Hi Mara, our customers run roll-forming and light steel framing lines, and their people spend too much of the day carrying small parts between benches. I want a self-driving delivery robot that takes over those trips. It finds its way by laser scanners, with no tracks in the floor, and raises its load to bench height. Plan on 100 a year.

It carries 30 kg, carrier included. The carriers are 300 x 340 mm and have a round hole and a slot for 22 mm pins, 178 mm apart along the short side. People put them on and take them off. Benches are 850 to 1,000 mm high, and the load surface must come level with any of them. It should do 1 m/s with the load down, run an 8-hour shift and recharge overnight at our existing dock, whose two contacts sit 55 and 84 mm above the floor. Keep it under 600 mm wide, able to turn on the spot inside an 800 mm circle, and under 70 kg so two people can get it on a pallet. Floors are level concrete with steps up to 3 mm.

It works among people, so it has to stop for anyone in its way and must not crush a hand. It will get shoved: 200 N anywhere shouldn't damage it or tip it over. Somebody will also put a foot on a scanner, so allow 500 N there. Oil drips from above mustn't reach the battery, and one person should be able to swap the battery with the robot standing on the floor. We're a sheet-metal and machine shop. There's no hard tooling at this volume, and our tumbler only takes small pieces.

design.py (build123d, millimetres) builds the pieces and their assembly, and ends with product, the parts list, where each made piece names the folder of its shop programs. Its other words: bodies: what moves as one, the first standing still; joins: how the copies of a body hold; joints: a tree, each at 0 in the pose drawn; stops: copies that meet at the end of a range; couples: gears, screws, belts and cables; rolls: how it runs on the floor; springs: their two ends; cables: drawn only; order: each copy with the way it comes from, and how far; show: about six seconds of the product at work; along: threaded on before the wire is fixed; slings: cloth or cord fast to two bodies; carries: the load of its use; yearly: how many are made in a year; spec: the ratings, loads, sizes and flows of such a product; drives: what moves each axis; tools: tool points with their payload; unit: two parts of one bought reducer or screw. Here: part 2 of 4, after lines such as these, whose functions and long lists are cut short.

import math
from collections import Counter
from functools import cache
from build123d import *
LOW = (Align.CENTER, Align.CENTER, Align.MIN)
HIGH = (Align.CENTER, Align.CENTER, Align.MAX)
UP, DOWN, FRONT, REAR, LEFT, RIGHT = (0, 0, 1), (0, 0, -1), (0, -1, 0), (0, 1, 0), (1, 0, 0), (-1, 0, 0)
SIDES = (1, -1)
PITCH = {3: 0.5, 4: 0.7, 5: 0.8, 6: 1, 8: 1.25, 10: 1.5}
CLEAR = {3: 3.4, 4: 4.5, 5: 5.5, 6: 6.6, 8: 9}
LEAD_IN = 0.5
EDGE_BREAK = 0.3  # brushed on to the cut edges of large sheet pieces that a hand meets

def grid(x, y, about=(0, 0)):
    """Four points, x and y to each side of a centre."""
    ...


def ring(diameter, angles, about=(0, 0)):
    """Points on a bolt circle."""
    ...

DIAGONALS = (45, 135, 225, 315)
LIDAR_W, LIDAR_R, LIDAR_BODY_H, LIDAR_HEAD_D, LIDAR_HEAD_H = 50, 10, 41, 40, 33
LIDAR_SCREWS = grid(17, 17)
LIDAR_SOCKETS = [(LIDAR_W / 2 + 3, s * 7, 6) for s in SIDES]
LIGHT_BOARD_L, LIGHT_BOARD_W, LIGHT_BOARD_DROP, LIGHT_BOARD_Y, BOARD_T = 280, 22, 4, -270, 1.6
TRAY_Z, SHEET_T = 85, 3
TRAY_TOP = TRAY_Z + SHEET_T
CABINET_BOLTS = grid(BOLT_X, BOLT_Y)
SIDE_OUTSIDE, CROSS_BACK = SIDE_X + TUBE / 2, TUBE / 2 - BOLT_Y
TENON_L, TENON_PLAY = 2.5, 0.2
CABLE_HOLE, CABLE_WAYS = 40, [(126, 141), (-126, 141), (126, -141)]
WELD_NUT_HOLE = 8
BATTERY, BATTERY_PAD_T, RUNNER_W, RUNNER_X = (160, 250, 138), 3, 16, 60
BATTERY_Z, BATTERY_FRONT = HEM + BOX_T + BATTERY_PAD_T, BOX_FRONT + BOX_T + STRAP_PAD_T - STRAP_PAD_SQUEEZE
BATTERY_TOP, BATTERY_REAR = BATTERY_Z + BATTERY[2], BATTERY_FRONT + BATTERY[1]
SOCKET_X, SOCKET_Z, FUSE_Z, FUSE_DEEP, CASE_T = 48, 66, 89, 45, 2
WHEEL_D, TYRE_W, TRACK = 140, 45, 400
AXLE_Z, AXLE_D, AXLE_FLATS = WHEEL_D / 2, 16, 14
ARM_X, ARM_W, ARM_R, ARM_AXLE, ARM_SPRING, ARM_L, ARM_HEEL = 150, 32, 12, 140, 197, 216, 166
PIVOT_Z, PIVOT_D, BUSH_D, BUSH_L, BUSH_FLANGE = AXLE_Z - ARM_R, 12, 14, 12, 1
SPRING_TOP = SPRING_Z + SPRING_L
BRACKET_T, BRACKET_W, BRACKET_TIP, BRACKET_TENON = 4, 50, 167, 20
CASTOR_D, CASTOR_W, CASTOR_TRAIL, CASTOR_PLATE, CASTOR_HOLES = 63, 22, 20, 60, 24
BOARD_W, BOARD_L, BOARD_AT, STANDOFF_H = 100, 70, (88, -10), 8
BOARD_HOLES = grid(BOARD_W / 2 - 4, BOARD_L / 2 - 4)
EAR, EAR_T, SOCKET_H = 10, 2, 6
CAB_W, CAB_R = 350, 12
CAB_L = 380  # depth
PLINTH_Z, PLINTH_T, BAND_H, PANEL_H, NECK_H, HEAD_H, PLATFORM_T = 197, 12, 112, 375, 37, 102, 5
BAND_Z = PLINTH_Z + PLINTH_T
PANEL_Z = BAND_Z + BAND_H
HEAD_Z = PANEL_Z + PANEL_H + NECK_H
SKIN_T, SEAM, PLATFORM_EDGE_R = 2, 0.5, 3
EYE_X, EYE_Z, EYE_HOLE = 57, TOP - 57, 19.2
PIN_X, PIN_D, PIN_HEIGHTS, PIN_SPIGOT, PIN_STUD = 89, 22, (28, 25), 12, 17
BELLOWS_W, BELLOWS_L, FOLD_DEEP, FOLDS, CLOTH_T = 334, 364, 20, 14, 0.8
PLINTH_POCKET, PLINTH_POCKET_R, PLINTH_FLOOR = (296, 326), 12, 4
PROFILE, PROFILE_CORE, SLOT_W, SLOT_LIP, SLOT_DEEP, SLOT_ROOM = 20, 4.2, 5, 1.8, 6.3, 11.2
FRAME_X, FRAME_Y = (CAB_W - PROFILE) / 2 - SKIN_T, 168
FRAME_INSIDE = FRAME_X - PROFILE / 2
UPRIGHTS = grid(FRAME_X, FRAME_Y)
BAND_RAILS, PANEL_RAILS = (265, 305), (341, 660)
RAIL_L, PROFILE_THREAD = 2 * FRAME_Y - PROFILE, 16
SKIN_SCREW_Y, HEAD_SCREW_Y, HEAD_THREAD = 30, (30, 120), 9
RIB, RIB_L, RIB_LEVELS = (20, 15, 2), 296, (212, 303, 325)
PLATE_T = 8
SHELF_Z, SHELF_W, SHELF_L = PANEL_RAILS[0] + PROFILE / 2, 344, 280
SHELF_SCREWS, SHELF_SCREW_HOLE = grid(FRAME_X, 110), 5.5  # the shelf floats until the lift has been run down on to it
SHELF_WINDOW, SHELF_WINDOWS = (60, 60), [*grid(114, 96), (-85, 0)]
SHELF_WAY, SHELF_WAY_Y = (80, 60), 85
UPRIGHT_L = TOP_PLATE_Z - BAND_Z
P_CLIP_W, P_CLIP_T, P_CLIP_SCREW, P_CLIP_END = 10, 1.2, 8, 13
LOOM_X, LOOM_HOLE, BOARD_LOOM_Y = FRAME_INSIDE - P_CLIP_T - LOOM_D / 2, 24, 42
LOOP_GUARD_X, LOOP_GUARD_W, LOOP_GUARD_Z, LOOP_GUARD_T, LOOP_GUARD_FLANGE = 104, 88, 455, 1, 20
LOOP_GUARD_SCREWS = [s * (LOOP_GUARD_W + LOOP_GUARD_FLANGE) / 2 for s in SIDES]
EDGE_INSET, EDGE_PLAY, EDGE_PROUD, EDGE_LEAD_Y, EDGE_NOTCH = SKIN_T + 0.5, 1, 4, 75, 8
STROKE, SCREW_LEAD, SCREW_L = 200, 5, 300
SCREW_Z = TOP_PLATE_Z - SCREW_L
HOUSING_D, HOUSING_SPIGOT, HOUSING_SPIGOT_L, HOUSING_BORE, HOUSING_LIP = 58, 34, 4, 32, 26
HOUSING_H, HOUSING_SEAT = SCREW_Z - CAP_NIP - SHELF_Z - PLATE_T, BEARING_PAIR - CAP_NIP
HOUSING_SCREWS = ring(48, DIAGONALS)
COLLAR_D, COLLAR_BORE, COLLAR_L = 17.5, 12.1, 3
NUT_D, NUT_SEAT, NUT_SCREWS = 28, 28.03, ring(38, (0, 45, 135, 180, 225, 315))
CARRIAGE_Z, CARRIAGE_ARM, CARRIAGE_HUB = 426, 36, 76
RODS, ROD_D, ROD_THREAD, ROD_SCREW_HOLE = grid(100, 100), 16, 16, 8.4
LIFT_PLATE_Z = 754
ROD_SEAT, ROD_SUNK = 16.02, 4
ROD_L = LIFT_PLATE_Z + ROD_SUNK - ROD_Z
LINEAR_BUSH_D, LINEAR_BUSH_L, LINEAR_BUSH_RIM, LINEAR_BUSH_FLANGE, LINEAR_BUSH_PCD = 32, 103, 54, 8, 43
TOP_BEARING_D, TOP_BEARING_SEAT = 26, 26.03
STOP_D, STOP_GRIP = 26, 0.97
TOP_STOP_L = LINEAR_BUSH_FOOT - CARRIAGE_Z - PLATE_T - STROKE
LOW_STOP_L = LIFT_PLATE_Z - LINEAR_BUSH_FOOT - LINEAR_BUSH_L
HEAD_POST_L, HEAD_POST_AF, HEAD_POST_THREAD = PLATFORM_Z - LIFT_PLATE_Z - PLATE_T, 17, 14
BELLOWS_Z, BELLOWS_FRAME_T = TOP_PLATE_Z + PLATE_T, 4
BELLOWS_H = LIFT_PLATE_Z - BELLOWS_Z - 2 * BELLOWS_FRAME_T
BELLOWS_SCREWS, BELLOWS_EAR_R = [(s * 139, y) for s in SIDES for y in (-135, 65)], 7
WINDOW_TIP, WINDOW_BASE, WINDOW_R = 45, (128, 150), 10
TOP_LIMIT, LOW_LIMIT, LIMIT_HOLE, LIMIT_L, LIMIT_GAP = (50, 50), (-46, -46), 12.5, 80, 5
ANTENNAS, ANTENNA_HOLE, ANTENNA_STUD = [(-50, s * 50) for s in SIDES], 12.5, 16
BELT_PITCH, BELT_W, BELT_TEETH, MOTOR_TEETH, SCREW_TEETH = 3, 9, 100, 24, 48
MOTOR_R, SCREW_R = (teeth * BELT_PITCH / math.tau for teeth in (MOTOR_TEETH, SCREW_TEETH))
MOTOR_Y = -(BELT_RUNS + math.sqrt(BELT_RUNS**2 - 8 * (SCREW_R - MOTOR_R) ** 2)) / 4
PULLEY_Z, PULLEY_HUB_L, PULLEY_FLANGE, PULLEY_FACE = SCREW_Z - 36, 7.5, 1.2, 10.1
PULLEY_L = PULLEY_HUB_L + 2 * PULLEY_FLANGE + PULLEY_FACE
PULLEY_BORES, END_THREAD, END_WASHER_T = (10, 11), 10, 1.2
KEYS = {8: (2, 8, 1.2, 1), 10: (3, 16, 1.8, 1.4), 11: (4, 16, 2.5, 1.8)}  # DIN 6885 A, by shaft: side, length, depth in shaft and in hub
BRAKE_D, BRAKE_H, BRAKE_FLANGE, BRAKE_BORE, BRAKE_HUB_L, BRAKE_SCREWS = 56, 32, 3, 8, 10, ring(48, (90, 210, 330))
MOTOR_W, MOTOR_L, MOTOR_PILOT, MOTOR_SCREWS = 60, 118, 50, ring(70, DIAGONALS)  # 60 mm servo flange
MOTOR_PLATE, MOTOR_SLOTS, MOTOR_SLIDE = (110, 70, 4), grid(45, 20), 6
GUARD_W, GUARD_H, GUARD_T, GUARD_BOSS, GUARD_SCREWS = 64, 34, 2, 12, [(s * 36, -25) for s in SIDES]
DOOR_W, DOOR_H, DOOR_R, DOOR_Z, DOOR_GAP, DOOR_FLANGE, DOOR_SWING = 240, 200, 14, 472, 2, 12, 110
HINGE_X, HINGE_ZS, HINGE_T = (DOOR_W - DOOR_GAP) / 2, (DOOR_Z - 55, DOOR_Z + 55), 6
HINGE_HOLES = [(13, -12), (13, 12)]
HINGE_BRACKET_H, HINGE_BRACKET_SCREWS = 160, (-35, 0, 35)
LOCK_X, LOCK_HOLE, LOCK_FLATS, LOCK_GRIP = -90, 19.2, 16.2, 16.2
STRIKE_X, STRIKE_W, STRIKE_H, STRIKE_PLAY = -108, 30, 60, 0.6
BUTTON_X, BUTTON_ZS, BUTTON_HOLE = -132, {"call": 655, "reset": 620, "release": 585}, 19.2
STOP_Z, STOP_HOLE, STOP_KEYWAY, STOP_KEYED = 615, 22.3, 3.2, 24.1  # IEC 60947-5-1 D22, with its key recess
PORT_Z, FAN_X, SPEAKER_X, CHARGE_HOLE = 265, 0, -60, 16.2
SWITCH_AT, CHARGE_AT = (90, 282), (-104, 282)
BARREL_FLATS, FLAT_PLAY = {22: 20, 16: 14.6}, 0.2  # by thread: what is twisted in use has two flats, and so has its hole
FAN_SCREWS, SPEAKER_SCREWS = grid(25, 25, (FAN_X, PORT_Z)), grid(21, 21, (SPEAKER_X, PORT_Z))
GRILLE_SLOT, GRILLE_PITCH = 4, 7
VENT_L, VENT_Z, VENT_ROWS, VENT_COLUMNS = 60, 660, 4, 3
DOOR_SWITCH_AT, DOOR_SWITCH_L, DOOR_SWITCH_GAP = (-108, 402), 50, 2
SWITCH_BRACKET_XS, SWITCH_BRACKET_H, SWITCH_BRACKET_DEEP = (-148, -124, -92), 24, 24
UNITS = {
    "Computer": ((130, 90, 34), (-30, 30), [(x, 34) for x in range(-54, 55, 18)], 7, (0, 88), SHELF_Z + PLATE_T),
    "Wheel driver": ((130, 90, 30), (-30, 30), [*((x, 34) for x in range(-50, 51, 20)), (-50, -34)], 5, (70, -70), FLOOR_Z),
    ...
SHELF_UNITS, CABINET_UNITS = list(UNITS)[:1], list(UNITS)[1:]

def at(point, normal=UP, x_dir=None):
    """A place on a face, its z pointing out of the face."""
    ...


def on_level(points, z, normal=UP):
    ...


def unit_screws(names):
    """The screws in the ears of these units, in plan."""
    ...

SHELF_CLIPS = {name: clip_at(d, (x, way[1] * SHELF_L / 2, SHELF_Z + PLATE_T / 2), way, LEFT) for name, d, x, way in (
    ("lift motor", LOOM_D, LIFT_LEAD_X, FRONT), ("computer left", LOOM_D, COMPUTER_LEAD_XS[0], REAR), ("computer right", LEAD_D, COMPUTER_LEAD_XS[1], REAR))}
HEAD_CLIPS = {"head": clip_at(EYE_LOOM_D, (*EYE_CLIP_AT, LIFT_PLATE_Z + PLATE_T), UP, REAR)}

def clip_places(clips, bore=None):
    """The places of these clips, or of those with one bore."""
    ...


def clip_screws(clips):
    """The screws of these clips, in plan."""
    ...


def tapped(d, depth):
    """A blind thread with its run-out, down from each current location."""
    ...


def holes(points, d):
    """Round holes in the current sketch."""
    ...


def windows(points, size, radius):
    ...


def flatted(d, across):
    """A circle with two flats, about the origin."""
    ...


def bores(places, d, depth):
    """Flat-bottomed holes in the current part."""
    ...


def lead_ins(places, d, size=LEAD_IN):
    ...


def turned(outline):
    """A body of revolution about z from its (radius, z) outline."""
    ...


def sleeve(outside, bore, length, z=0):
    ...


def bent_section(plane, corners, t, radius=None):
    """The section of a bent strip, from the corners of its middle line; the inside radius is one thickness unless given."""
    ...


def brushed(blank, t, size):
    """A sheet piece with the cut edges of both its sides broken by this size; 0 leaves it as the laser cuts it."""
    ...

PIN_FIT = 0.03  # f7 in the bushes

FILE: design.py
def make_spring_bracket():
    """Stands in a slot of the tray against the side member; the spring's axis is z."""
    web, top, foot = SIDE_OUTSIDE + BRACKET_T / 2 - ARM_X, BRACKET_T / 2, TRAY_TOP - SPRING_TOP
    with BuildPart() as bracket:
        extrude(bent_section(Plane.XZ, [(web, foot), (web, top), (BRACKET_TIP - ARM_X, top)], BRACKET_T), BRACKET_W / 2, both=True)
        fillet(bracket.edges().filter_by(Axis.Z).group_by(Axis.X)[-1], 10)
        with Locations((web, 0, foot)):
            Box(BRACKET_T, BRACKET_TENON, TENON_L, align=HIGH)
        bores([Pos(0, 0, BRACKET_T)], CLEAR[8], BRACKET_T)
    return bracket.part


# ---------------------------------------------------------------- cabinet

def cabinet_plan(inset=0):
    """The cabinet's outline, in the current sketch."""
    RectangleRounded(CAB_W - 2 * inset, CAB_L - 2 * inset, CAB_R - inset)


def make_plinth():
    with BuildPart() as plinth:
        with BuildSketch():
            cabinet_plan()
            holes(CABINET_BOLTS, CLEAR[8])
            holes(UPRIGHTS, CLEAR[5])
            holes(CABLE_WAYS, CABLE_HOLE)
            holes(unit_screws(CABINET_UNITS), 4)
        extrude(amount=PLINTH_T)
        with BuildSketch(Plane.XY.offset(PLINTH_FLOOR)):
            RectangleRounded(*PLINTH_POCKET, PLINTH_POCKET_R)
        extrude(amount=PLINTH_T, mode=Mode.SUBTRACT)
    return plinth.part


def profile_outline():
    """A 20 x 20 slot 5 profile, as the points of its outline."""
    half, under, floor = PROFILE / 2, PROFILE / 2 - SLOT_LIP, PROFILE / 2 - SLOT_DEEP
    flank = [(half - 0.8, half), (SLOT_W / 2, half), (SLOT_W / 2, under), (SLOT_ROOM / 2, under), (SLOT_ROOM / 2, floor + 3), (SLOT_ROOM / 2 - 3, floor)]
    side = flank + [(-x, y) for x, y in reversed(flank)]
    return [(c * x - s * y, s * x + c * y) for c, s in ((1, 0), (0, 1), (-1, 0), (0, -1)) for x, y in side]


def profile_ends(length):
    return [at((0, 0, length)), at((0, 0, 0), DOWN)]


def profile_bar(length):
    with BuildPart() as bar:
        with BuildSketch():
            Polygon(*profile_outline(), align=None)
            holes([(0, 0)], PROFILE_CORE)
        extrude(amount=length)
        bores(profile_ends(length), 5, PROFILE_THREAD)
    return bar.part


UPRIGHT_HOLES = [at((0, PROFILE / 2, z - BAND_Z), REAR) for z in BAND_RAILS + PANEL_RAILS]


def make_frame_upright():
    with BuildPart() as upright:
        add(profile_bar(UPRIGHT_L))
        bores(UPRIGHT_HOLES, 5.2, PROFILE)
    return upright.part


def make_frame_rail():
    return profile_bar(RAIL_L)


def skin_half(side, height, screws):
    """Half a cover: the front (side -1) or rear face with half of each flank; screws are (y, z) in the flanks."""
    x, y = (CAB_W - SKIN_T) / 2, side * (CAB_L - SKIN_T) / 2
    with BuildPart() as half:
        extrude(bent_section(Plane.XY, [(-x, side * SEAM / 2), (-x, y), (x, y), (x, side * SEAM / 2)], SKIN_T, CAB_R - SKIN_T), height, dir=UP)
        bores([at((CAB_W / 2, side * v, z), (1, 0, 0)) for v, z in screws], CLEAR[4], CAB_W)
    return half.part


def rear_face(z):
    """The rear face as a sketch plane with the product's x and z, for a cover that begins at z."""
    return Plane.XZ.offset(-CAB_L / 2).shift_origin((0, CAB_L / 2, -z))


def band_half(side):
    return skin_half(side, BAND_H, [(SKIN_SCREW_Y, z - BAND_Z) for z in BAND_RAILS])


def panel_half(side):
    return skin_half(side, PANEL_H, [(SKIN_SCREW_Y, z - PANEL_Z) for z in PANEL_RAILS])


def head_half(side):
    return skin_half(side, HEAD_H, [(y, LIFT_PLATE_Z + PLATE_T / 2 - HEAD_Z) for y in HEAD_SCREW_Y])


def make_front_band(edge_break=EDGE_BREAK):
    return brushed(band_half(-1), SKIN_T, edge_break)


def make_rear_band(edge_break=EDGE_BREAK):
    with BuildPart() as band:
        add(band_half(1))
        with BuildSketch(rear_face(BAND_Z)):
            for x, radius, rows in ((FAN_X, 27, 3), (SPEAKER_X, 20, 2)):
                for row in range(-rows, rows + 1):
                    with Locations((x, PORT_Z + row * GRILLE_PITCH)):
                        SlotOverall(round(2 * math.sqrt(radius**2 - (row * GRILLE_PITCH) ** 2)), GRILLE_SLOT)
            with Locations(*FAN_SCREWS, *SPEAKER_SCREWS):
                Circle(CLEAR[4] / 2)
            for point, d, barrel in ((SWITCH_AT, STOP_HOLE, 22), (CHARGE_AT, CHARGE_HOLE, 16)):
                with Locations(point):
                    add(flatted(d, BARREL_FLATS[barrel] + FLAT_PLAY))
        extrude(amount=SKIN_T, mode=Mode.SUBTRACT)
    return brushed(band.part, SKIN_T, edge_break)


def make_front_panel(edge_break=EDGE_BREAK):
    return brushed(panel_half(-1), SKIN_T, edge_break)


def hinge_screws(side):
    """Screws of the leaves on the panel (side 1) or the door, as x and z."""
    return [(HINGE_X + side * x, z + y) for z in HINGE_ZS for x, y in HINGE_HOLES]


def make_rear_panel(edge_break=EDGE_BREAK):
    with BuildPart() as panel:
        add(panel_half(1))
        with BuildSketch(rear_face(PANEL_Z)):
            with Locations((0, DOOR_Z)):
                RectangleRounded(DOOR_W, DOOR_H, DOOR_R)
            with Locations((0, VENT_Z)):  # the fan's air leaves here
                with GridLocations(VENT_L + 10, GRILLE_PITCH, VENT_COLUMNS, VENT_ROWS):
                    SlotOverall(VENT_L, GRILLE_SLOT)
            for points, d in ((hinge_screws(1), CLEAR[4]), ([(0, STOP_Z)], STOP_HOLE), ([(BUTTON_X, z) for z in BUTTON_ZS.values()], BUTTON_HOLE)):
                with Locations(*points):
                    Circle(d / 2)
            with Locations((0, STOP_Z)):
                Rectangle(STOP_KEYWAY, STOP_KEYED - STOP_HOLE / 2, align=(Align.CENTER, Align.MIN))
        extrude(amount=SKIN_T, mode=Mode.SUBTRACT)
    return brushed(panel.part, SKIN_T, edge_break)


def make_door(edge_break=EDGE_BREAK):
    width, height, fold = DOOR_W - 2 * DOOR_GAP, DOOR_H - 2 * DOOR_GAP, DOOR_W / 2 - DOOR_R - 3 * SKIN_T
    face, edge = -SKIN_T / 2, (height - SKIN_T) / 2
    with BuildPart() as door:
        with BuildSketch(Plane.XZ):
            RectangleRounded(width, height, DOOR_R - DOOR_GAP)
            windows([(0, s * height / 2) for s in SIDES], (2 * (fold + SKIN_T), 6 * SKIN_T), 0.5)  # bend reliefs
        extrude(amount=SKIN_T)
        extrude(bent_section(Plane.YZ, [(-DOOR_FLANGE, -edge), (face, -edge), (face, edge), (-DOOR_FLANGE, edge)], SKIN_T), fold, both=True)
        with BuildSketch(Plane.XZ):
            with Locations((LOCK_X, 0)):
                Circle(LOCK_HOLE / 2)
                Rectangle(LOCK_HOLE + 2, LOCK_FLATS, mode=Mode.INTERSECT)
            with Locations(*[(x, z - DOOR_Z) for x, z in hinge_screws(-1)]):
                Circle(CLEAR[4] / 2)
        extrude(amount=SKIN_T, mode=Mode.SUBTRACT)
    return brushed(door.part, SKIN_T, edge_break)


def make_door_strike():
    """The door shuts on its flat leg, and the lock's cam turns behind the other."""
    mid = -SKIN_T / 2
    with BuildPart() as strike:
        extrude(bent_section(Plane.XY, [(-STRIKE_W, mid), (mid, mid), (mid, SKIN_T + STRIKE_PLAY - LOCK_GRIP)], SKIN_T), STRIKE_H / 2, both=True)
    return strike.part


def make_switch_bracket():
    """Holds the door switch behind the door's free edge; y = 0 is the panel's inside."""
    (foot, web, tip), mid = SWITCH_BRACKET_XS, -SKIN_T / 2
    with BuildPart() as bracket:
        extrude(bent_section(Plane.XY, [(foot, mid), (web, mid), (web, mid - SWITCH_BRACKET_DEEP), (tip, mid - SWITCH_BRACKET_DEEP)], SKIN_T),
                SWITCH_BRACKET_H / 2, both=True)
        bores([at((DOOR_SWITCH_AT[0], -SWITCH_BRACKET_DEEP, 0), REAR)], LIMIT_HOLE, SKIN_T)
    return bracket.part


def make_hinge_bracket():
    """Leads the hinges' load into the upright beside them; its origin is the corner between panel and upright."""
    mid, panel = -SHEET_T / 2, CAB_L / 2 - SKIN_T
    with BuildPart() as bracket:
        extrude(bent_section(Plane.XY, [(DOOR_W / 2 + DOOR_GAP - FRAME_INSIDE, mid), (mid, mid), (mid, FRAME_Y - PROFILE / 2 - panel)], SHEET_T),
                HINGE_BRACKET_H / 2, both=True)
        bores([at((x - FRAME_INSIDE, 0, z - DOOR_Z), REAR) for x, z in hinge_screws(1)], CLEAR[4], SHEET_T)
        bores([at((0, FRAME_Y - panel, z), (1, 0, 0)) for z in HINGE_BRACKET_SCREWS], CLEAR[4], SHEET_T)
    return bracket.part


def make_loop_guard():
    """A channel that keeps the head's hanging leads from the carriage; its origin is on the top rail's slot."""
    mid, side, web = -LOOP_GUARD_T / 2, (LOOP_GUARD_W - LOOP_GUARD_T) / 2, LOOP_GUARD_X - FRAME_INSIDE + LOOP_GUARD_T / 2
    half = [(web, side), (mid, side), (mid, LOOP_GUARD_W / 2 + LOOP_GUARD_FLANGE)]
    with BuildPart() as guard:
        extrude(bent_section(Plane.XY.offset(PROFILE / 2), [*[(x, -y) for x, y in reversed(half)], *half], LOOP_GUARD_T),
                PANEL_RAILS[1] + PROFILE / 2 - LOOP_GUARD_Z, dir=DOWN)
        bores([at((0, y, 0), LEFT) for y in LOOP_GUARD_SCREWS], CLEAR[4], LOOP_GUARD_T)
    return guard.part


def make_cover_rib():
    """An angle bonded behind a cover's free edge."""
    deep, high, wall = RIB
    with BuildPart() as rib:
        with BuildSketch(Plane.YZ):
            Polygon((0, 0), (deep, 0), (deep, wall), (wall, wall), (wall, high), (0, high), align=None)
        extrude(amount=RIB_L / 2, both=True)
    return rib.part


def make_head_front(edge_break=EDGE_BREAK):
    with BuildPart() as cover:
        add(head_half(-1))
        bores([at((s * EYE_X, -CAB_L / 2, EYE_Z - HEAD_Z), FRONT) for s in SIDES], EYE_HOLE, SKIN_T)
    return brushed(cover.part, SKIN_T, edge_break)


def make_head_rear(edge_break=EDGE_BREAK):
    return brushed(head_half(1), SKIN_T, edge_break)


PINS = [(s * PIN_X, 0) for s in SIDES]
SINK = {5: 11.2, 6: 13.44}  # ISO 10642 heads


def make_platform():
    with BuildPart() as platform:
        with BuildSketch():
            cabinet_plan()
        extrude(amount=PLATFORM_T)
        fillet(platform.edges().group_by(Axis.Z)[-1], PLATFORM_EDGE_R)
        with Locations(*on_level(RODS, PLATFORM_T)):  # screws
            CounterSinkHole(CLEAR[6] / 2, SINK[6] / 2, counter_sink_angle=90)
        bores(on_level(PINS, PLATFORM_T), PIN_SPIGOT, PLATFORM_T)
        lead_ins(on_level(PINS, PLATFORM_T), PIN_SPIGOT)
    return platform.part


PIN_SPIGOT_L = PLATFORM_T - 1


def stud_outline(d, length, z):
    """A threaded end below z, with its relief and its chamfer."""
    pitch = PITCH[d]
    root = d / 2 - 0.8 * pitch
    return [(root, z), (root, z - 2), (d / 2, z - 2), (d / 2, z - length + 0.8 * pitch), (root, z - length), (0, z - length)]


def locating_pin(height):
    r, spigot = PIN_D / 2, (PIN_SPIGOT - PIN_FIT) / 2
    head = [(0, height), (r - 1, height), (r, height - 1), (r, 0), (spigot, 0), (spigot, LEAD_IN - PIN_SPIGOT_L), (spigot - LEAD_IN, -PIN_SPIGOT_L)]
    return turned(head + stud_outline(10, PIN_STUD - PIN_SPIGOT_L, -PIN_SPIGOT_L))


def make_long_pin():
    return locating_pin(PIN_HEIGHTS[0])


def make_short_pin():
    return locating_pin(PIN_HEIGHTS[1])


# ---------------------------------------------------------------- lift

SHELF_MOTOR_SCREWS = [(x, MOTOR_Y + y) for x, y in MOTOR_SLOTS]
BUSH_SCREWS = [p for rod in RODS for p in ring(LINEAR_BUSH_PCD, DIAGONALS, rod)]
UPPER_BELLOWS_SCREWS = [(-x, -y) for x, y in BELLOWS_SCREWS]
HEAD_THREADS = [at((i * (CAB_W / 2 - SKIN_T), j * y, PLATE_T / 2), (i, 0, 0)) for j in (-1, 1) for i in SIDES for y in HEAD_SCREW_Y]
BOARD = Location((*BOARD_AT, SHELF_Z + PLATE_T + STANDOFF_H), (0, 0, 90))
STANDOFFS = [tuple((BOARD * Pos(x, y)).position)[:2] for x, y in BOARD_HOLES]
SHELF_CLIP_THREADS = [Pos(0, 0, -SHELF_Z) * place for place in clip_places(SHELF_CLIPS)]


def make_shelf():
    with BuildPart() as shelf:
        with BuildSketch():
            RectangleRounded(SHELF_W, SHELF_L, 6)
            windows(SHELF_WINDOWS, SHELF_WINDOW, WINDOW_R)
            windows([(0, SHELF_WAY_Y)], SHELF_WAY, WINDOW_R)
            windows([(0, MOTOR_Y)], (MOTOR_W + 2, MOTOR_W + 2 + MOTOR_SLIDE), 4)
            holes([(0, 0)], HOUSING_SPIGOT)
            holes([(LOOM_X, 0), (-LOOM_X, 0), (LOOM_X, BOARD_LOOM_Y)], LOOM_HOLE)
            holes([LOW_LIMIT], LIMIT_HOLE)
            holes(SHELF_SCREWS, SHELF_SCREW_HOLE)
            holes(HOUSING_SCREWS, CLEAR[5])
            holes(SHELF_MOTOR_SCREWS, 5)
            holes(GUARD_SCREWS + unit_screws(SHELF_UNITS), 4)
            holes(STANDOFFS, 3)
        extrude(amount=PLATE_T)
        with Locations(*SHELF_CLIP_THREADS):
            tapped(4, HEAD_THREAD)
        lead_ins([Pos(0, 0, PLATE_T)], HOUSING_SPIGOT)
    return shelf.part

def make_motor_plate():
    width, length, t = MOTOR_PLATE
    with BuildPart() as plate:
        with BuildSketch():
            RectangleRounded(width, length, 6)
            holes([(0, 0)], MOTOR_PILOT + 0.3)
            holes(MOTOR_SCREWS, 4)
            with Locations(*MOTOR_SLOTS):  # the belt is tightened in these
                SlotCenterToCenter(MOTOR_SLIDE, CLEAR[5], rotation=90, mode=Mode.SUBTRACT)
        extrude(amount=t)
    return plate.part


def make_belt_guard():
    """A tub that hangs under the shelf; its rim steps down at the motor plate."""
    with BuildPart() as guard:
        with BuildSketch() as outline:
            with Locations((0, MOTOR_Y / 2)):
                SlotCenterToCenter(-MOTOR_Y, GUARD_W, rotation=90)
            with Locations(*GUARD_SCREWS):
                Circle(GUARD_BOSS / 2)
            fillet(outline.vertices().filter_by(lambda v: abs(abs(v.X) - GUARD_W / 2) < 0.01 and abs(v.Y - GUARD_SCREWS[0][1]) < GUARD_BOSS), 4)
        extrude(amount=-GUARD_H)
        with BuildSketch():
            with Locations((0, MOTOR_Y / 2)):
                SlotCenterToCenter(-MOTOR_Y, GUARD_W - 2 * GUARD_T, rotation=90)
        extrude(amount=GUARD_T - GUARD_H, mode=Mode.SUBTRACT)
        with Locations((0, MOTOR_Y)):
            Box(MOTOR_PLATE[0], MOTOR_PLATE[1] + 2 * MOTOR_SLIDE, MOTOR_PLATE[2] + 2, align=HIGH, mode=Mode.SUBTRACT)
        bores(on_level(GUARD_SCREWS, 0), CLEAR[4], GUARD_H)
    return guard.part


def make_bearing_housing():
    r, spigot, seat, lip, c = HOUSING_D / 2, (HOUSING_SPIGOT - 0.05) / 2, HOUSING_BORE / 2, HOUSING_LIP / 2, LEAD_IN
    floor, foot = HOUSING_H - HOUSING_SEAT, -HOUSING_SPIGOT_L
    with BuildPart() as housing:
        add(turned([(lip, foot), (spigot - c, foot), (spigot, foot + c), (spigot, 0), (r - c, 0), (r, c), (r, HOUSING_H - c), (r - c, HOUSING_H),
                    (seat + c, HOUSING_H), (seat, HOUSING_H - c), (seat, floor), (lip, floor)]))
        bores(on_level(HOUSING_SCREWS, HOUSING_H), CLEAR[5], HOUSING_H)
    return housing.part


def make_bearing_cap():
    with BuildPart() as cap:
        with BuildSketch():
            Circle(HOUSING_D / 2)
            holes([(0, 0)], HOUSING_LIP)
            holes(HOUSING_SCREWS, 5)
        extrude(amount=PLATE_T)
    return cap.part


def make_bearing_collar():
    return sleeve(COLLAR_D, COLLAR_BORE, COLLAR_L)


def rod_seats(z, normal):
    """Bored in one set-up, so that the four rods stand true to the bushes."""
    bores(on_level(RODS, z, normal), ROD_SEAT, ROD_SUNK)
    lead_ins(on_level(RODS, z, normal), ROD_SEAT)


def make_carriage():
    with BuildPart() as carriage:
        with BuildSketch() as outline:
            for angle in DIAGONALS[:2]:
                SlotCenterToCenter(2 * math.hypot(*RODS[0]), CARRIAGE_ARM, rotation=angle)
            fillet(outline.vertices().sort_by_distance((0, 0, 0))[:4], CARRIAGE_HUB / 2)
            holes([(0, 0)], NUT_SEAT)
            holes(NUT_SCREWS, 5)
            holes(RODS, ROD_SCREW_HOLE)
        extrude(amount=PLATE_T)
        rod_seats(PLATE_T, UP)
    return carriage.part


def make_lift_rod():
    with BuildPart() as rod:
        Cylinder(ROD_D / 2, ROD_L, align=LOW)  # h6 shafting
        chamfer(rod.edges().filter_by(GeomType.CIRCLE), 1)
        with Locations(*profile_ends(ROD_L)):
            tapped(8, ROD_THREAD)
    return rod.part


def make_top_stop():
    return sleeve(STOP_D, ROD_D * STOP_GRIP, TOP_STOP_L)


def make_low_stop():
    return sleeve(STOP_D, ROD_D * STOP_GRIP, LOW_STOP_L)


def spoke_windows():
    """Four windows that leave a rim and two diagonal spokes."""
    with BuildSketch() as cut:
        for turn, base in zip((0, 90, 180, 270), WINDOW_BASE * 2):
            half = min(base - WINDOW_TIP, 62)
            with Locations(Rot(0, 0, turn)):
                Polygon((WINDOW_TIP, 0), (WINDOW_TIP + half, -half), (base, -half), (base, half), (WINDOW_TIP + half, half), align=None)
        fillet(cut.vertices(), WINDOW_R)
    return cut.sketch


def make_top_plate():
    with BuildPart() as plate:
        with BuildSketch():
            cabinet_plan(SKIN_T + 0.8)
            add(spoke_windows(), mode=Mode.SUBTRACT)
            holes([(0, 0)], TOP_BEARING_SEAT)
            holes(RODS, LINEAR_BUSH_D)
            holes(BUSH_SCREWS, 5)
            holes(BELLOWS_SCREWS, 4)
            holes(BRAKE_SCREWS, 3)
            holes([TOP_LIMIT], LIMIT_HOLE)
            holes(ANTENNAS, ANTENNA_HOLE)
        extrude(amount=PLATE_T)
        with Locations(*on_level(UPRIGHTS, PLATE_T)):
            CounterSinkHole(CLEAR[5] / 2, SINK[5] / 2, counter_sink_angle=90)
        lead_ins([Pos(0, 0, PLATE_T)], TOP_BEARING_SEAT)
    return plate.part


def make_lift_plate():
    with BuildPart() as plate:
        with BuildSketch():
            RectangleRounded(CAB_W - 2 * SKIN_T, CAB_L - 2 * SKIN_T - 1, CAB_R - SKIN_T)
            add(spoke_windows(), mode=Mode.SUBTRACT)
            holes(RODS, ROD_SCREW_HOLE)
            holes(UPPER_BELLOWS_SCREWS, CLEAR[4])
            holes(clip_screws(HEAD_CLIPS), 4)
            windows([(CAB_W / 2 - SKIN_T, EDGE_LEAD_Y)], (2 * EDGE_NOTCH, EDGE_NOTCH), 3)
        extrude(amount=PLATE_T)
        rod_seats(0, DOWN)
        with Locations(*HEAD_THREADS):
            tapped(4, HEAD_THREAD)
    return plate.part


def make_head_post():
    with BuildPart() as post:
        hexagon(HEAD_POST_AF, HEAD_POST_L)
        top, foot = profile_ends(HEAD_POST_L)
        with Locations(top):
            tapped(6, HEAD_POST_THREAD)
        with Locations(foot):
            tapped(8, ROD_THREAD)
    return post.part


def bellows_frame(screw_hole):
    with BuildPart() as frame:
        with BuildSketch():
            RectangleRounded(BELLOWS_W, BELLOWS_L, 4)
            windows([(0, 0)], (BELLOWS_W - 2 * FOLD_DEEP, BELLOWS_L - 2 * FOLD_DEEP), 4)
            for x, y in BELLOWS_SCREWS:
                with Locations((x + math.copysign(BELLOWS_EAR_R, x), y)):
                    SlotCenterToCenter(2 * BELLOWS_EAR_R, 2 * BELLOWS_EAR_R)
            holes(BELLOWS_SCREWS, screw_hole)
        extrude(amount=BELLOWS_FRAME_T)
    return frame.part


def make_lower_bellows_frame():
    return bellows_frame(CLEAR[4])


def make_upper_bellows_frame():
    return bellows_frame(4)


# ---------------------------------------------------------------- standard parts

def hexagon(across, height, z=0, mode=Mode.ADD):
    """A hexagon prism in the current part."""
    with BuildSketch(Plane.XY.offset(z)) as section:
        RegularPolygon(across / 2, 6, major_radius=False)
    extrude(section.sketch, height, mode=mode)


def shank(d, length):
    return [(d / 2, 0.5 - length), (d / 2 - 0.5, -length), (0, -length)]


def socket_screw(head, d, length, key):
    with BuildPart() as screw:
        add(turned(head + shank(d, length)))
        hexagon(key, -0.5 * d, head[0][1], Mode.SUBTRACT)
    return screw.part


@cache
def cap_screw(d, length):  # ISO 4762
    head, key = {3: (5.5, 2.5), 4: (7, 3), 5: (8.5, 4), 6: (10, 5), 8: (13, 6)}[d]
    return socket_screw([(0, d), (0.45 * head, d), (head / 2, 0.9 * d), (head / 2, 0), (d / 2, 0)], d, length, key)


@cache
def button_screw(d, length):  # ISO 7380
    head, key = {3: (5.7, 2), 4: (7.6, 2.5), 5: (9.5, 3), 6: (10.5, 4)}[d]
    with BuildPart() as screw:
        with BuildSketch(Plane.XZ):
            with BuildLine():
                Polyline((head / 2, 0.08 * d), (head / 2, 0), (d / 2, 0), *shank(d, length), (0, 0.55 * d), (0.62 * key, 0.55 * d))
                RadiusArc((0.62 * key, 0.55 * d), (head / 2, 0.08 * d), 0.6 * head)
            make_face()
        revolve(axis=Axis.Z)
        hexagon(key, -0.35 * d, 0.55 * d, Mode.SUBTRACT)
    return screw.part


@cache
def sunk_screw(d, length):  # ISO 10642
    return socket_screw([(0, 0), (SINK[d] / 2, 0), (d / 2, (d - SINK[d]) / 2)], d, length, d - 2)


def nut(d, across, height, z=0):
    with BuildPart() as body:
        hexagon(across, height, z)
        bores([Pos(0, 0, z + height)], d, height)
    return body.part


@cache
def lock_nut(d):  # ISO 7040; M12 to DIN 985
    across, steel, height = {8: (13, 6.8, 9.2), 10: (16, 8.4, 11.4), 12: (19, 9, 12)}[d]
    with BuildPart() as body:
        add(nut(d, across, steel))
        add(sleeve(0.94 * across, d, height - steel, steel))
    return body.part


def stud(d, length):
    return turned([(0, 0), (d / 2, 0), *shank(d, length)])


def make_weld_nut():  # DIN 929 M6
    with BuildPart() as body:
        add(nut(6, 11, 5))
        add(sleeve(WELD_NUT_HOLE - 0.1, 6.75, 0.6, -0.6))
    return body.part


WASHER_T = {4: 0.8, 5: 1}


@cache
def washer(d, outside=None):  # ISO 7089, or ISO 7093 with its larger outside
    return sleeve(outside or d + 5, d + 0.3, WASHER_T[d])


def circlip(groove, width, gap):  # DIN 471, 1 thick
    with BuildPart() as clip:
        with BuildSketch():
            with Locations((0, -0.3)):
                Circle(groove / 2 + width - 0.3)
            with Locations((0, groove / 2 + 1.2)):
                RectangleRounded(gap + 6.8, 4.4, 1.4)
            holes([(0, 0)], groove)
            Rectangle(gap, groove + 4, align=(Align.CENTER, Align.MIN), mode=Mode.SUBTRACT)
            holes([(s * (gap / 2 + 1.7), groove / 2 + 1.6) for s in SIDES], 1.6)
        extrude(amount=1)
    return clip.part


def make_pivot_bush():
    r, c = BUSH_D / 2, BUSH_FLANGE - BUSH_L
    return turned([(PIVOT_D / 2, BUSH_FLANGE), (10, BUSH_FLANGE), (10, 0), (r, 0), (r, c + 0.6), (r - 0.2, c), (PIVOT_D / 2, c)])


def make_slot_nut():
    with BuildPart() as body:
        with BuildSketch(Plane.YZ.offset(-4)):
            flank = [(2.7, -3.7), (4, -2.4), (4, 0), (2.4, 0), (2.4, 0.8)]
            Polygon(*flank, *[(-y, z) for y, z in reversed(flank)], align=None)
        extrude(amount=11.5)
        with Locations((5.9, 0, -3.5)):  # sprung ball
            Sphere(1)
        bores([Pos(0, 0, 0.8)], 4, 4.5)
    return body.part


def make_standoff():
    with BuildPart() as standoff:
        hexagon(5.5, STANDOFF_H)
        Cylinder(1.5, 6, align=HIGH)
        bores([Pos(0, 0, STANDOFF_H)], 3, 6)
    return standoff.part


def make_grommet():
    bore, neck, rim, t = 16, CABLE_HOLE / 2, 23, SHEET_T
    with BuildPart() as grommet:
        add(turned([(bore, 2.2), (rim, 2.2), (rim, 0), (neck, 0), (neck, -t), (rim, -t), (rim, -t - 2.2), (bore, -t - 2.2)]))
        fillet(grommet.edges().filter_by(GeomType.CIRCLE).group_by(SortBy.RADIUS)[-1], 0.9)
    return grommet.part


def p_clip(d):
    """Drawn shut, about its screw; the cable runs along y."""
    reach = d / 2 + P_CLIP_SCREW
    with BuildPart() as clip:
        with BuildSketch(Plane.XZ):
            with Locations((-reach, 0)):
                Rectangle(d / 2 + P_CLIP_END, 2 * P_CLIP_T, align=Align.MIN)
                with Locations((0, d / 2 + P_CLIP_T)):
                    Circle(d / 2 + P_CLIP_T)
                    Circle(d / 2, mode=Mode.SUBTRACT)
        extrude(amount=P_CLIP_W / 2, both=True)
        bores([Pos(0, 0, 2 * P_CLIP_T)], 4.4, 2 * P_CLIP_T)
    return clip.part


def parallel_key(shaft, edge=0.2):
    side, length, _, _ = KEYS[shaft]
    with BuildPart() as key:
        with BuildSketch():
            SlotOverall(length, side)
        extrude(amount=side)
        if edge:
            chamfer(key.edges().group_by(Axis.Z)[0] + key.edges().group_by(Axis.Z)[-1], edge)
    return key.part


def key_seat(shaft, z):
    """The floor of the keyway in a shaft along z, on the side toward x."""
    return at((shaft / 2 - KEYS[shaft][2], 0, z), (1, 0, 0), UP)


def keyed_bore(shaft, length, z=0):
    """A hub's bore with its keyway, in the current part."""
    side, _, _, deep = KEYS[shaft]
    with Locations((0, 0, z)):
        Cylinder(shaft / 2, length, align=LOW, mode=Mode.SUBTRACT)
        Box(shaft / 2 + deep, side, length, align=(Align.MIN, Align.CENTER, Align.MIN), mode=Mode.SUBTRACT)


TERMINAL_T, TERMINAL_L = 0.8, 19


def make_ring_terminal():
    with BuildPart() as terminal:
        with BuildSketch():
            Circle(4.2)
            Rectangle(4, 10, align=(Align.CENTER, Align.MIN))
            holes([(0, 0)], 4.3)
        extrude(amount=TERMINAL_T)
        with Locations(at((0, TERMINAL_L, 2.9), REAR)):
            Cylinder(2.8, 10, align=HIGH)
    return terminal.part



HUB_FACE, HUB_STUB, HUB_RING, HUB_STACK, HUB_JOURNAL, HUB_BEARING = 28, 68, 19, 13, 17, (35, 10, 15)
HUB_BRAKE_D, HUB_BRAKE_END, HUB_DISC_T = 84, 46, 3
KNOB_BAR, KNOB_D, KNOB_SUNK, KNOB_TURN = (48, 9, 5.5), 30, 4, 90
HUB_SHAFT_END = HUB_BRAKE_END - KNOB_SUNK - 0.5


def make_hub_shaft():
    r, journal, seat = AXLE_D / 2, HUB_JOURNAL / 2, HUB_BEARING[2]
    with BuildPart() as shaft:
        add(turned([(4.2, -HUB_STUB), (r - 1, -HUB_STUB), (r, 1 - HUB_STUB), (r, -HUB_FACE - 2), (journal, -HUB_FACE - 2), (journal, -seat), (11, -seat),
                    (11, seat), (journal, seat), (journal, HUB_FACE), (r, HUB_FACE), (r, HUB_SHAFT_END), (0, HUB_SHAFT_END), (0, 0), (4.2, 0)]))
        with Locations(*[(0, s * (AXLE_FLATS / 2 + 2), end * (HUB_FACE + 3 + HUB_STUB / 2)) for s in SIDES for end in SIDES]):
            Box(AXLE_D, 4, HUB_STUB, mode=Mode.SUBTRACT)
    return shaft.part


def make_hub_stator():
    with BuildPart() as stator:
        with BuildSketch():
            Circle(51.5)
            with PolarLocations(45, 27):
                Rectangle(16, 2.5, mode=Mode.SUBTRACT)
            holes([(0, 0)], 66)
        extrude(amount=HUB_STACK, both=True)
        add(sleeve(67, 22, 6, -3))
        for z in (HUB_STACK, -HUB_STACK - 4):  # end windings
            add(sleeve(96, 72, 4, z))
    return stator.part


def make_hub_encoder():
    return sleeve(60, 22, BOARD_T, 8)


def make_hub_rotor():
    with BuildPart() as rotor:
        add(sleeve(120, 110, 2 * HUB_RING, -HUB_RING))
        with PolarLocations(53.8, 30):  # magnets
            Box(3.2, 10, 2 * HUB_STACK)
    return rotor.part


def make_hub_cover():
    seat, top = HUB_BEARING[0] / 2, HUB_BEARING[1] + HUB_BEARING[2]
    return turned([(60, HUB_RING), (59, HUB_RING + 4), (45, HUB_FACE), (9.5, HUB_FACE), (9.5, top + 1), (14, top + 1), (14, top), (seat, top),
                   (seat, HUB_BEARING[2]), (22, HUB_BEARING[2]), (22, top), (44, top), (54, HUB_RING + 2), (54, HUB_RING)])


def make_hub_bearing():
    return sleeve(HUB_BEARING[0], HUB_JOURNAL + 0.04, HUB_BEARING[1], HUB_BEARING[2])


def make_hub_brake_disc():
    return sleeve(HUB_BRAKE_D - 4, 24, HUB_DISC_T, HUB_FACE)


def make_hub_brake():
    """Coil and armature sit on the shaft's outer flats, drawn released."""
    face = HUB_FACE + HUB_DISC_T + 0.2
    with BuildPart() as brake:
        with BuildSketch(Plane.XY.offset(face)):
            Circle(HUB_BRAKE_D / 2)
        extrude(amount=HUB_BRAKE_END - face)
        bores([Pos(0, 0, HUB_BRAKE_END)], KNOB_D + 0.1, KNOB_SUNK)
        with BuildSketch():
            Circle(AXLE_D / 2)
            Rectangle(AXLE_D, AXLE_FLATS, mode=Mode.INTERSECT)
        extrude(amount=HUB_BRAKE_END, mode=Mode.SUBTRACT)
    return brake.part


def make_release_knob():
    """A quarter turn through the skirt's opening draws the armature off on a cam, which holds it there and opens a signal contact."""
    length, width, height = KNOB_BAR
    with BuildPart() as knob:
        with Locations((0, 0, HUB_BRAKE_END + 0.2)):
            Cylinder(KNOB_D / 2, KNOB_SUNK + 0.2, align=HIGH)
        with BuildSketch(Plane.XY.offset(HUB_BRAKE_END + 0.2)):
            SlotOverall(length, width)
        extrude(amount=height - 0.2)
    return knob.part


def make_hub_tyre():
    with BuildPart() as tyre:
        add(sleeve(WHEEL_D, 120, TYRE_W, -TYRE_W / 2))
        fillet(tyre.edges().filter_by(GeomType.CIRCLE).group_by(SortBy.RADIUS)[-1], 7)
    return tyre.part


CASTOR_AXLE = at((0, CASTOR_TRAIL, CASTOR_D / 2 - TRAY_Z), (1, 0, 0))
CASTOR_PLATE_T, CASTOR_CROWN, CASTOR_HUB = 2, -10, 25


def make_castor_plate():
    with BuildPart() as plate:
        with BuildSketch():
            RectangleRounded(CASTOR_PLATE, CASTOR_PLATE, 5)
            holes(grid(CASTOR_HOLES, CASTOR_HOLES), 6.4)
        extrude(amount=-CASTOR_PLATE_T)
        add(turned([(0, -2), (14, -2), (18, -5.8), (4, -5.8), (4, -12.2), (6, -12.2), (4.5, -14), (0, -14)]))  # upper race and king pin
    return plate.part


def make_castor_fork():
    with BuildPart() as fork:
        leg, low = CASTOR_HUB / 2 + 1, CASTOR_D / 2 - TRAY_Z
        extrude(bent_section(Plane.XZ, [(-leg, -TRAY_Z), (-leg, CASTOR_CROWN - 1), (leg, CASTOR_CROWN - 1), (leg, -TRAY_Z)], 2), 40, both=True)
        with BuildSketch(Plane.YZ) as side:
            Polygon((-20, CASTOR_CROWN), (-20, CASTOR_CROWN - 8), (CASTOR_TRAIL - 4, low - 9), (CASTOR_TRAIL + 10, low - 9), (20, CASTOR_CROWN), align=None)
            fillet(side.vertices().group_by(Axis.Y)[0], 7)
        extrude(amount=20, both=True, mode=Mode.INTERSECT)
        with Locations((0, 0, CASTOR_CROWN)):  # lower race
            Cone(20, 18, 4, align=LOW)
        bores([Pos(0, 0, -6)], 8.2, 7)
        with Locations(CASTOR_AXLE):
            Cylinder(3, CASTOR_HUB + 4)
            with Locations(*[(0, 0, s * (leg + 2.5)) for s in SIDES]):
                Cylinder(5, 3)
    return fork.part


def make_castor_wheel():
    with BuildPart() as wheel:
        with Locations(CASTOR_AXLE):
            Cylinder(CASTOR_D / 2, CASTOR_W)
            fillet(wheel.edges().filter_by(GeomType.CIRCLE), 4)
            with Locations(*[(0, 0, s * CASTOR_W / 2) for s in SIDES]):
                Cylinder(22, 8, mode=Mode.SUBTRACT)
            Cylinder(10, CASTOR_HUB - 0.4)
            Cylinder(3.05, CASTOR_HUB, mode=Mode.SUBTRACT)
    return wheel.part


BATTERY_SOCKETS = {name: (s * SOCKET_X, BATTERY_REAR + 6, SOCKET_Z) for name, s in (("load", 1), ("data", 0), ("charge", -1))}
FUSES = {barrel: at((s * SOCKET_X, 0, FUSE_Z - BATTERY_Z), REAR, RIGHT) for barrel, s in ((22, 1), (16, -1))}
BATTERY_PLACE = Pos(0, BATTERY_REAR, BATTERY_Z)


def make_battery():
    """Its origin is under its rear face, which has the handle, the keyed sockets and a fuse over each of the two that carry power."""
    with BuildPart() as battery:
        Box(*BATTERY, align=(Align.CENTER, Align.MAX, Align.MIN))
        fillet(battery.edges(), 4)
        with Locations(*[(x, 3, z - BATTERY_Z) for x, _, z in BATTERY_SOCKETS.values()]):
            Box(24, 6, 14)
        extrude(bent_section(Plane.XY.offset(80), [(-50, 0), (-50, 28), (50, 28), (50, 0)], 8), 5, both=True)
        for barrel, place in FUSES.items():
            extrude(place * flatted(barrel + FLAT_PLAY, BARREL_FLATS[barrel] + FLAT_PLAY), -CASE_T, mode=Mode.SUBTRACT)
            bores([place * Pos(0, 0, -CASE_T)], barrel + 10, FUSE_DEEP)
    return battery.part


def boxed_unit(name):
    (length, width, height), ears, sockets, grooves, *_ = UNITS[name]
    with BuildPart() as unit:
        with BuildSketch():
            RectangleRounded(length + 2 * EAR, width, 3)
            holes([(s * (length + EAR) / 2, y) for s in SIDES for y in ears], CLEAR[4])
        extrude(amount=EAR_T)
        with BuildSketch():
            RectangleRounded(length, width, 3)
        extrude(amount=height)
        if grooves:
            with Locations((0, -math.copysign(10, sockets[0][1]) * (sockets[0][1] == sockets[-1][1]), height)):
                with GridLocations(0, 8, 1, grooves):
                    Box(length, 4, 6, align=HIGH, mode=Mode.SUBTRACT)
        with Locations(*[(x, y, height) for x, y in sockets]):
            Box(14, 12, SOCKET_H, align=LOW)
            with Locations((0, 0, SOCKET_H)):
                Box(11, 9, 1, align=HIGH, mode=Mode.SUBTRACT)
    return unit.part


def make_lidar():
    r, top = LIDAR_HEAD_D / 2, LIDAR_BODY_H + LIDAR_HEAD_H
    with BuildPart() as lidar:
        with BuildSketch():
            RectangleRounded(LIDAR_W, LIDAR_W, LIDAR_R)
        extrude(amount=LIDAR_BODY_H)
        with BuildSketch(Plane.XZ):
            with BuildLine():
                Polyline((0, top + 1.5), (0, LIDAR_BODY_H), (r, LIDAR_BODY_H), (r - 1, top - 5), (r, top - 5), (r, top - 1), (r - 1.5, top))
                RadiusArc((0, top + 1.5), (r - 1.5, top), 120)
            make_face()
        revolve(axis=Axis.Z)
        with Locations(*[at(socket, (1, 0, 0)) for socket in LIDAR_SOCKETS]):
            Cylinder(4.5, 3, align=HIGH)
        bores(on_level(LIDAR_SCREWS, 0, DOWN), 3, 7)
    return lidar.part


def make_bellows():
    """The ribbed neck: it covers the lift as the head rises."""
    rise = (BELLOWS_H - CLOTH_T) / (2 * FOLDS)
    with BuildPart() as bellows:
        for inner, mode in ((0, Mode.ADD), (1, Mode.SUBTRACT)):
            crest, root = (0, FOLD_DEEP - 8) if not inner else (8, FOLD_DEEP)
            rows = [(0, crest)]
            for k in range(FOLDS):
                rows += [(CLOTH_T + 2 * k * rise, crest), (CLOTH_T / 2 + (2 * k + 1) * rise, root), (2 * (k + 1) * rise, crest)]
            rows.append((BELLOWS_H, crest))
            loft([Plane.XY.offset(z) * Face.make_rect(BELLOWS_W - 2 * inset, BELLOWS_L - 2 * inset) for z, inset in rows], ruled=True, mode=mode)
    return bellows.part


def make_safety_edge():
    """A frame of switching strip between the head's covers and the bellows, standing proud of their rim; its origin is under the lift plate."""
    with BuildPart() as edge:
        with BuildSketch():
            cabinet_plan(EDGE_INSET)
            windows([(0, 0)], (BELLOWS_W + 2 * EDGE_PLAY, BELLOWS_L + 2 * EDGE_PLAY), EDGE_PLAY)
        extrude(amount=HEAD_Z - EDGE_PROUD - LIFT_PLATE_Z)
    return edge.part


PULLEY_KEY = PULLEY_L / 2 - 0.5  # from the hub's end
SCREW_FOOT = PULLEY_Z - PULLEY_L + 0.5 - SCREW_Z  # short of the pulley's end, so that the end washer clamps it
BRAKE_KEY_Z = BELLOWS_Z + BRAKE_FLANGE + BRAKE_HUB_L / 2


def make_ball_screw():
    end, foot, step = SCREW_L, SCREW_FOOT, BELLOWS_Z + BRAKE_FLANGE - SCREW_Z
    r, tip = BRAKE_BORE / 2, step + BRAKE_H
    with BuildPart() as screw:
        add(turned([(0, foot), (4.5, foot), (5, foot + 0.5), (5, -36), (6, -36), (6, -22), (5.3, -22), (5.3, -20.5), (6, -20.5), (6, 0), (7.2, 0), (8, 0.8),
                    (8, end - 0.8), (7.2, end), (5, end), (5, end + 8), (4.8, end + 8), (4.8, end + 9.1), (5, end + 9.1), (5, step - 0.5), (4.5, step),
                    (r, step), (r, tip - 0.5), (r - 0.5, tip), (0, tip)]))
        with Locations(at((0, 0, PULLEY_Z - SCREW_Z), DOWN, REAR) * key_seat(PULLEY_BORES[0], PULLEY_KEY)):
            add(parallel_key(PULLEY_BORES[0], 0), mode=Mode.SUBTRACT)
        with Locations(key_seat(BRAKE_BORE, BRAKE_KEY_Z - SCREW_Z)):
            add(parallel_key(BRAKE_BORE, 0), mode=Mode.SUBTRACT)
        bores([at((0, 0, foot), DOWN)], 4, END_THREAD)
    return screw.part


def make_screw_brake():
    """Flange, armature, coil and the encoder's cap in one body, drawn released; its springs are left out."""
    r, disc = BRAKE_D / 2, BRAKE_FLANGE + 5.2
    with BuildPart() as brake:
        add(turned([(13.5, 0), (r, 0), (r, BRAKE_H - 0.5), (r - 0.5, BRAKE_H), (19, BRAKE_H), (19, BRAKE_H + 9), (0, BRAKE_H + 9), (0, BRAKE_H + 5),
                    (7.5, BRAKE_H + 5), (7.5, disc), (21, disc), (21, BRAKE_FLANGE - 0.1), (13.5, BRAKE_FLANGE - 0.1)]))
        bores(on_level(BRAKE_SCREWS, BRAKE_H), 3.2, BRAKE_H)
    return brake.part


def make_screw_brake_rotor():
    with BuildPart() as rotor:
        with Locations((0, 0, BRAKE_FLANGE)):
            Cylinder(20, 5, align=LOW)
            Cylinder(7, BRAKE_HUB_L, align=LOW)
        keyed_bore(BRAKE_BORE, BRAKE_HUB_L, BRAKE_FLANGE)
    return rotor.part


def make_ball_nut():
    with BuildPart() as body:
        with BuildSketch():
            Circle(24)
            Rectangle(48, 40, mode=Mode.INTERSECT)
            holes(NUT_SCREWS, CLEAR[5])
        extrude(amount=-10)
        Cylinder(NUT_D / 2, 40, align=LOW)
        chamfer(body.edges().group_by(Axis.Z)[-1], 0.8)
        bores([Pos(0, 0, 40)], 16.4, 50)
        bores([at((0, -20, -5), FRONT)], 5, 8)  # grease hole, fitted toward the door
    return body.part


def make_linear_bush():
    """Two ball cages in one sleeve; its origin is under its middle flange."""
    with BuildPart() as bush:
        add(sleeve(LINEAR_BUSH_D, ROD_D + 0.04, LINEAR_BUSH_L, (LINEAR_BUSH_FLANGE - LINEAR_BUSH_L) / 2))
        chamfer(bush.edges().filter_by(GeomType.CIRCLE).group_by(SortBy.RADIUS)[-1], LEAD_IN)
        with BuildSketch():
            Circle(LINEAR_BUSH_RIM / 2)
            holes([(0, 0)], LINEAR_BUSH_D - 1)
            holes(ring(LINEAR_BUSH_PCD, DIAGONALS), CLEAR[5])
        extrude(amount=LINEAR_BUSH_FLANGE)
    return bush.part


MOTOR_SOCKET_Z = MOTOR_L + 12


def make_lift_motor():
    with BuildPart() as motor:
        with BuildSketch():
            RectangleRounded(MOTOR_W, MOTOR_W, 3)
            holes(MOTOR_SCREWS, CLEAR[4])
        extrude(amount=7)
        with BuildSketch():
            Rectangle(MOTOR_W, MOTOR_W)
            windows(grid(MOTOR_W / 2, MOTOR_W / 2), (21, 21), 5)
        extrude(amount=MOTOR_L)
        Cylinder(MOTOR_PILOT / 2, 3, align=HIGH)
        Cylinder(10, MOTOR_SOCKET_Z, align=LOW)  # socket for the hybrid lead
        bores([at((0, 0, -3), DOWN)], 11.1, 43)
    return motor.part


MOTOR_SHAFT_END = PULLEY_Z - PULLEY_L - SHELF_Z


def make_lift_motor_shaft():
    with BuildPart() as shaft:
        add(turned([(0, MOTOR_SHAFT_END), (5, MOTOR_SHAFT_END), (5.5, MOTOR_SHAFT_END + 0.5), (5.5, 39.9), (0, 39.9)]))
        with Locations(at((0, 0, PULLEY_Z - SHELF_Z), DOWN, REAR) * key_seat(PULLEY_BORES[1], PULLEY_KEY)):
            add(parallel_key(PULLEY_BORES[1], 0), mode=Mode.SUBTRACT)
        bores([at((0, 0, MOTOR_SHAFT_END), DOWN)], 4, END_THREAD)
    return shaft.part


def pulley_screws(bore):
    """Where the set screws bear: one on the key, one on the shaft."""
    side, _, sunk, _ = KEYS[bore]
    return [at((bore / 2 + side - sunk, 0, PULLEY_HUB_L / 2), (1, 0, 0)), at((0, bore / 2, PULLEY_HUB_L / 2), REAR)]


def pulley(teeth, bore, hub, flange):
    """HTD 3M, with the hub's end on z = 0. Only the small one has flanges, so that the belt slips on."""
    r = teeth * BELT_PITCH / math.tau - 0.38
    with BuildPart() as body:
        with BuildSketch(Plane.XY.offset(PULLEY_HUB_L + PULLEY_FLANGE)):
            Circle(r)
            with PolarLocations(r, teeth):
                Polygon((0.3, 1.2), (-0.6, 0.95), (-1.28, 0.5), (-1.28, -0.5), (-0.6, -0.95), (0.3, -1.2), align=None, mode=Mode.SUBTRACT)
        extrude(amount=PULLEY_FACE)
        Cylinder(hub / 2, PULLEY_HUB_L, align=LOW)
        with Locations((0, 0, PULLEY_HUB_L), (0, 0, PULLEY_L - PULLEY_FLANGE)):
            Cylinder(r + flange if flange else r - 1.3, PULLEY_FLANGE, align=LOW)
        keyed_bore(bore, PULLEY_L)
        with Locations(*pulley_screws(bore)):
            with Locations((0, 0, -1)):
                Cylinder(2, hub, align=LOW, mode=Mode.SUBTRACT)
    return body.part


def set_screw():  # ISO 4026 M4x5
    return socket_screw([(0, 0), (2, 0)], 4, 5, 2)


def belt_point(s, inward):
    """A point of the belt, s along its pitch line from the far side of the screw's pulley."""
    if s < 0:
        x, y = belt_point(-s, inward)
        return -x, y
    wrap = math.pi / 2 + math.asin((SCREW_R - MOTOR_R) / -MOTOR_Y)
    run, past = -MOTOR_Y * math.sin(wrap), s - SCREW_R * wrap
    if past > run:
        a = wrap + (past - run) / MOTOR_R
        return (MOTOR_R - inward) * math.sin(a), MOTOR_Y + (MOTOR_R - inward) * math.cos(a)
    a, past = min(s / SCREW_R, wrap), max(past, 0)
    return (SCREW_R - inward) * math.sin(a) + past * math.cos(a), (SCREW_R - inward) * math.cos(a) - past * math.sin(a)


def make_belt():
    tooth = [(-0.95, 0.36), (-0.4, 1.45), (0.4, 1.45), (0.95, 0.36)]
    with BuildPart() as belt:
        with BuildSketch():
            with BuildLine():
                wrap = SCREW_R * (math.pi / 2 + math.asin((SCREW_R - MOTOR_R) / -MOTOR_Y))
                leave = wrap + math.sqrt(MOTOR_Y**2 - (SCREW_R - MOTOR_R) ** 2)
                a, b, c, d = (belt_point(s, -0.8) for s in (-wrap, wrap, leave, -leave))
                ThreePointArc(a, (0, SCREW_R + 0.8), b)
                Line(b, c)
                ThreePointArc(c, (0, MOTOR_Y - MOTOR_R - 0.8), d)
                Line(d, a)
            make_face()
            Polygon(*reversed([belt_point(k * BELT_PITCH + s, deep) for k in range(-BELT_TEETH // 2, BELT_TEETH // 2) for s, deep in tooth]), align=None,
                mode=Mode.SUBTRACT)
        extrude(amount=BELT_W / 2, both=True)
    return belt.part


def panel_part(face, barrel, depth):
    """A part for a round panel hole: its outline in front of the panel, and its threaded barrel behind."""
    return turned(face + [(barrel / 2, 0), (barrel / 2, 0.5 - depth), (barrel / 2 - 0.5, -depth), (0, -depth)])


def flatted_part(face, barrel, depth):
    """The same with two flats on its barrel."""
    with BuildPart() as body:
        add(panel_part(face, barrel, depth))
        with Locations(*[(0, s * (BARREL_FLATS[barrel] / 2 + 1), 0) for s in SIDES]):
            Box(barrel, 2, depth, align=HIGH, mode=Mode.SUBTRACT)
    return body.part


def make_eye_bezel():
    return panel_part([(0, -2), (8.8, -2), (8.8, 2.2), (10.2, 2.2), (11, 1.4), (11, 0)], 19, 28)


def make_eye_lens():
    with BuildPart() as lens:
        with Locations((0, 0, -2)):
            Cylinder(8.81, 5.8, align=LOW)
        fillet(lens.edges().group_by(Axis.Z)[-1], 1.5)
    return lens.part


def make_push_button():
    return panel_part([(0, 2.3), (7.2, 2.3), (7.2, 1.5), (7.6, 1.5), (7.6, 2), (10.2, 2), (11, 1.2), (11, 0)], 19, 30)


def make_charge_socket():
    """Its contacts are sleeves, sunk in the insulator."""
    with BuildPart() as socket:
        add(flatted_part([(0, 4), (8, 4), (8, 2.5), (9.5, 2.5), (9.5, 0)], 16, 20))
        bores(on_level(ring(7, DIAGONALS), 4), 2, 10)
    return socket.part


def fuse_holder(barrel):
    """Its cap unscrews from outside the battery's case; the nut inside is drawn as one with it."""
    r = barrel / 2
    with BuildPart() as holder:
        add(flatted_part([(0, 11), (r - 2, 11), (r - 1, 10), (r - 1, 3), (r + 2, 3), (r + 2, 0)], barrel, FUSE_DEEP))
        hexagon(barrel + 4, -2.5, -CASE_T)
    return holder.part


def make_main_switch():
    with BuildPart() as switch:
        add(flatted_part([(0, 6), (17, 6), (19, 4), (19, 0)], 22, 45))
        with BuildSketch(Plane.XY.offset(6)):
            SlotOverall(32, 9, rotation=90)
        extrude(amount=13)
    return switch.part


STOP_TRAVEL = 5

def make_stop_body():
    with BuildPart() as body:
        add(panel_part([(0, 5), (9.15, 5), (9.15, 11), (13.5, 11), (14.75, 9.8), (14.75, 0)], 22, 13))
        Box(STOP_KEYWAY - FLAT_PLAY, STOP_KEYED - STOP_HOLE / 2 - FLAT_PLAY, SKIN_T - FLAT_PLAY, align=(Align.CENTER, Align.MIN, Align.MAX))  # key
    return body.part


def make_stop_head():
    with BuildPart() as head:
        with Locations((0, 0, 20)):
            Cylinder(20, 19, align=LOW)
        fillet(head.edges().group_by(Axis.Z)[-1], 9.5)
        with Locations((0, 0, 5 + STOP_TRAVEL)):
            Cylinder(9.05, 12, align=LOW)
    return head.part


def make_stop_contacts():
    with BuildPart() as contacts:
        with Locations((0, 0, -13)):
            Box(29.5, 29.5, 6, align=HIGH)
            with GridLocations(10, 0, 2, 1):
                Box(9.7, 38, 34, align=HIGH)
    return contacts.part


def proximity_switch(length):
    return turned([(0, 0), (5.5, 0), (6, -0.5), (6, -length), (0, -length)])


def make_antenna():
    return panel_part([(0, 15), (16, 15), (22, 10), (23, 0)], 12, ANTENNA_STUD)


def make_fan():
    with BuildPart() as fan:
        with BuildSketch():
            RectangleRounded(60, 60, 4)
            holes([(0, 0)], 57)
            holes(grid(25, 25), 4)
        extrude(amount=15)
        Cylinder(14.5, 14, align=LOW)
        with PolarLocations(21.5, 3, 90):  # struts
            Box(16, 3.5, 2.4, align=LOW)
        with Locations((0, 0, 8.5)):
            with PolarLocations(20.5, 7):
                Box(13.5, 12, 1, rotation=(40, 0, 0))
    return fan.part
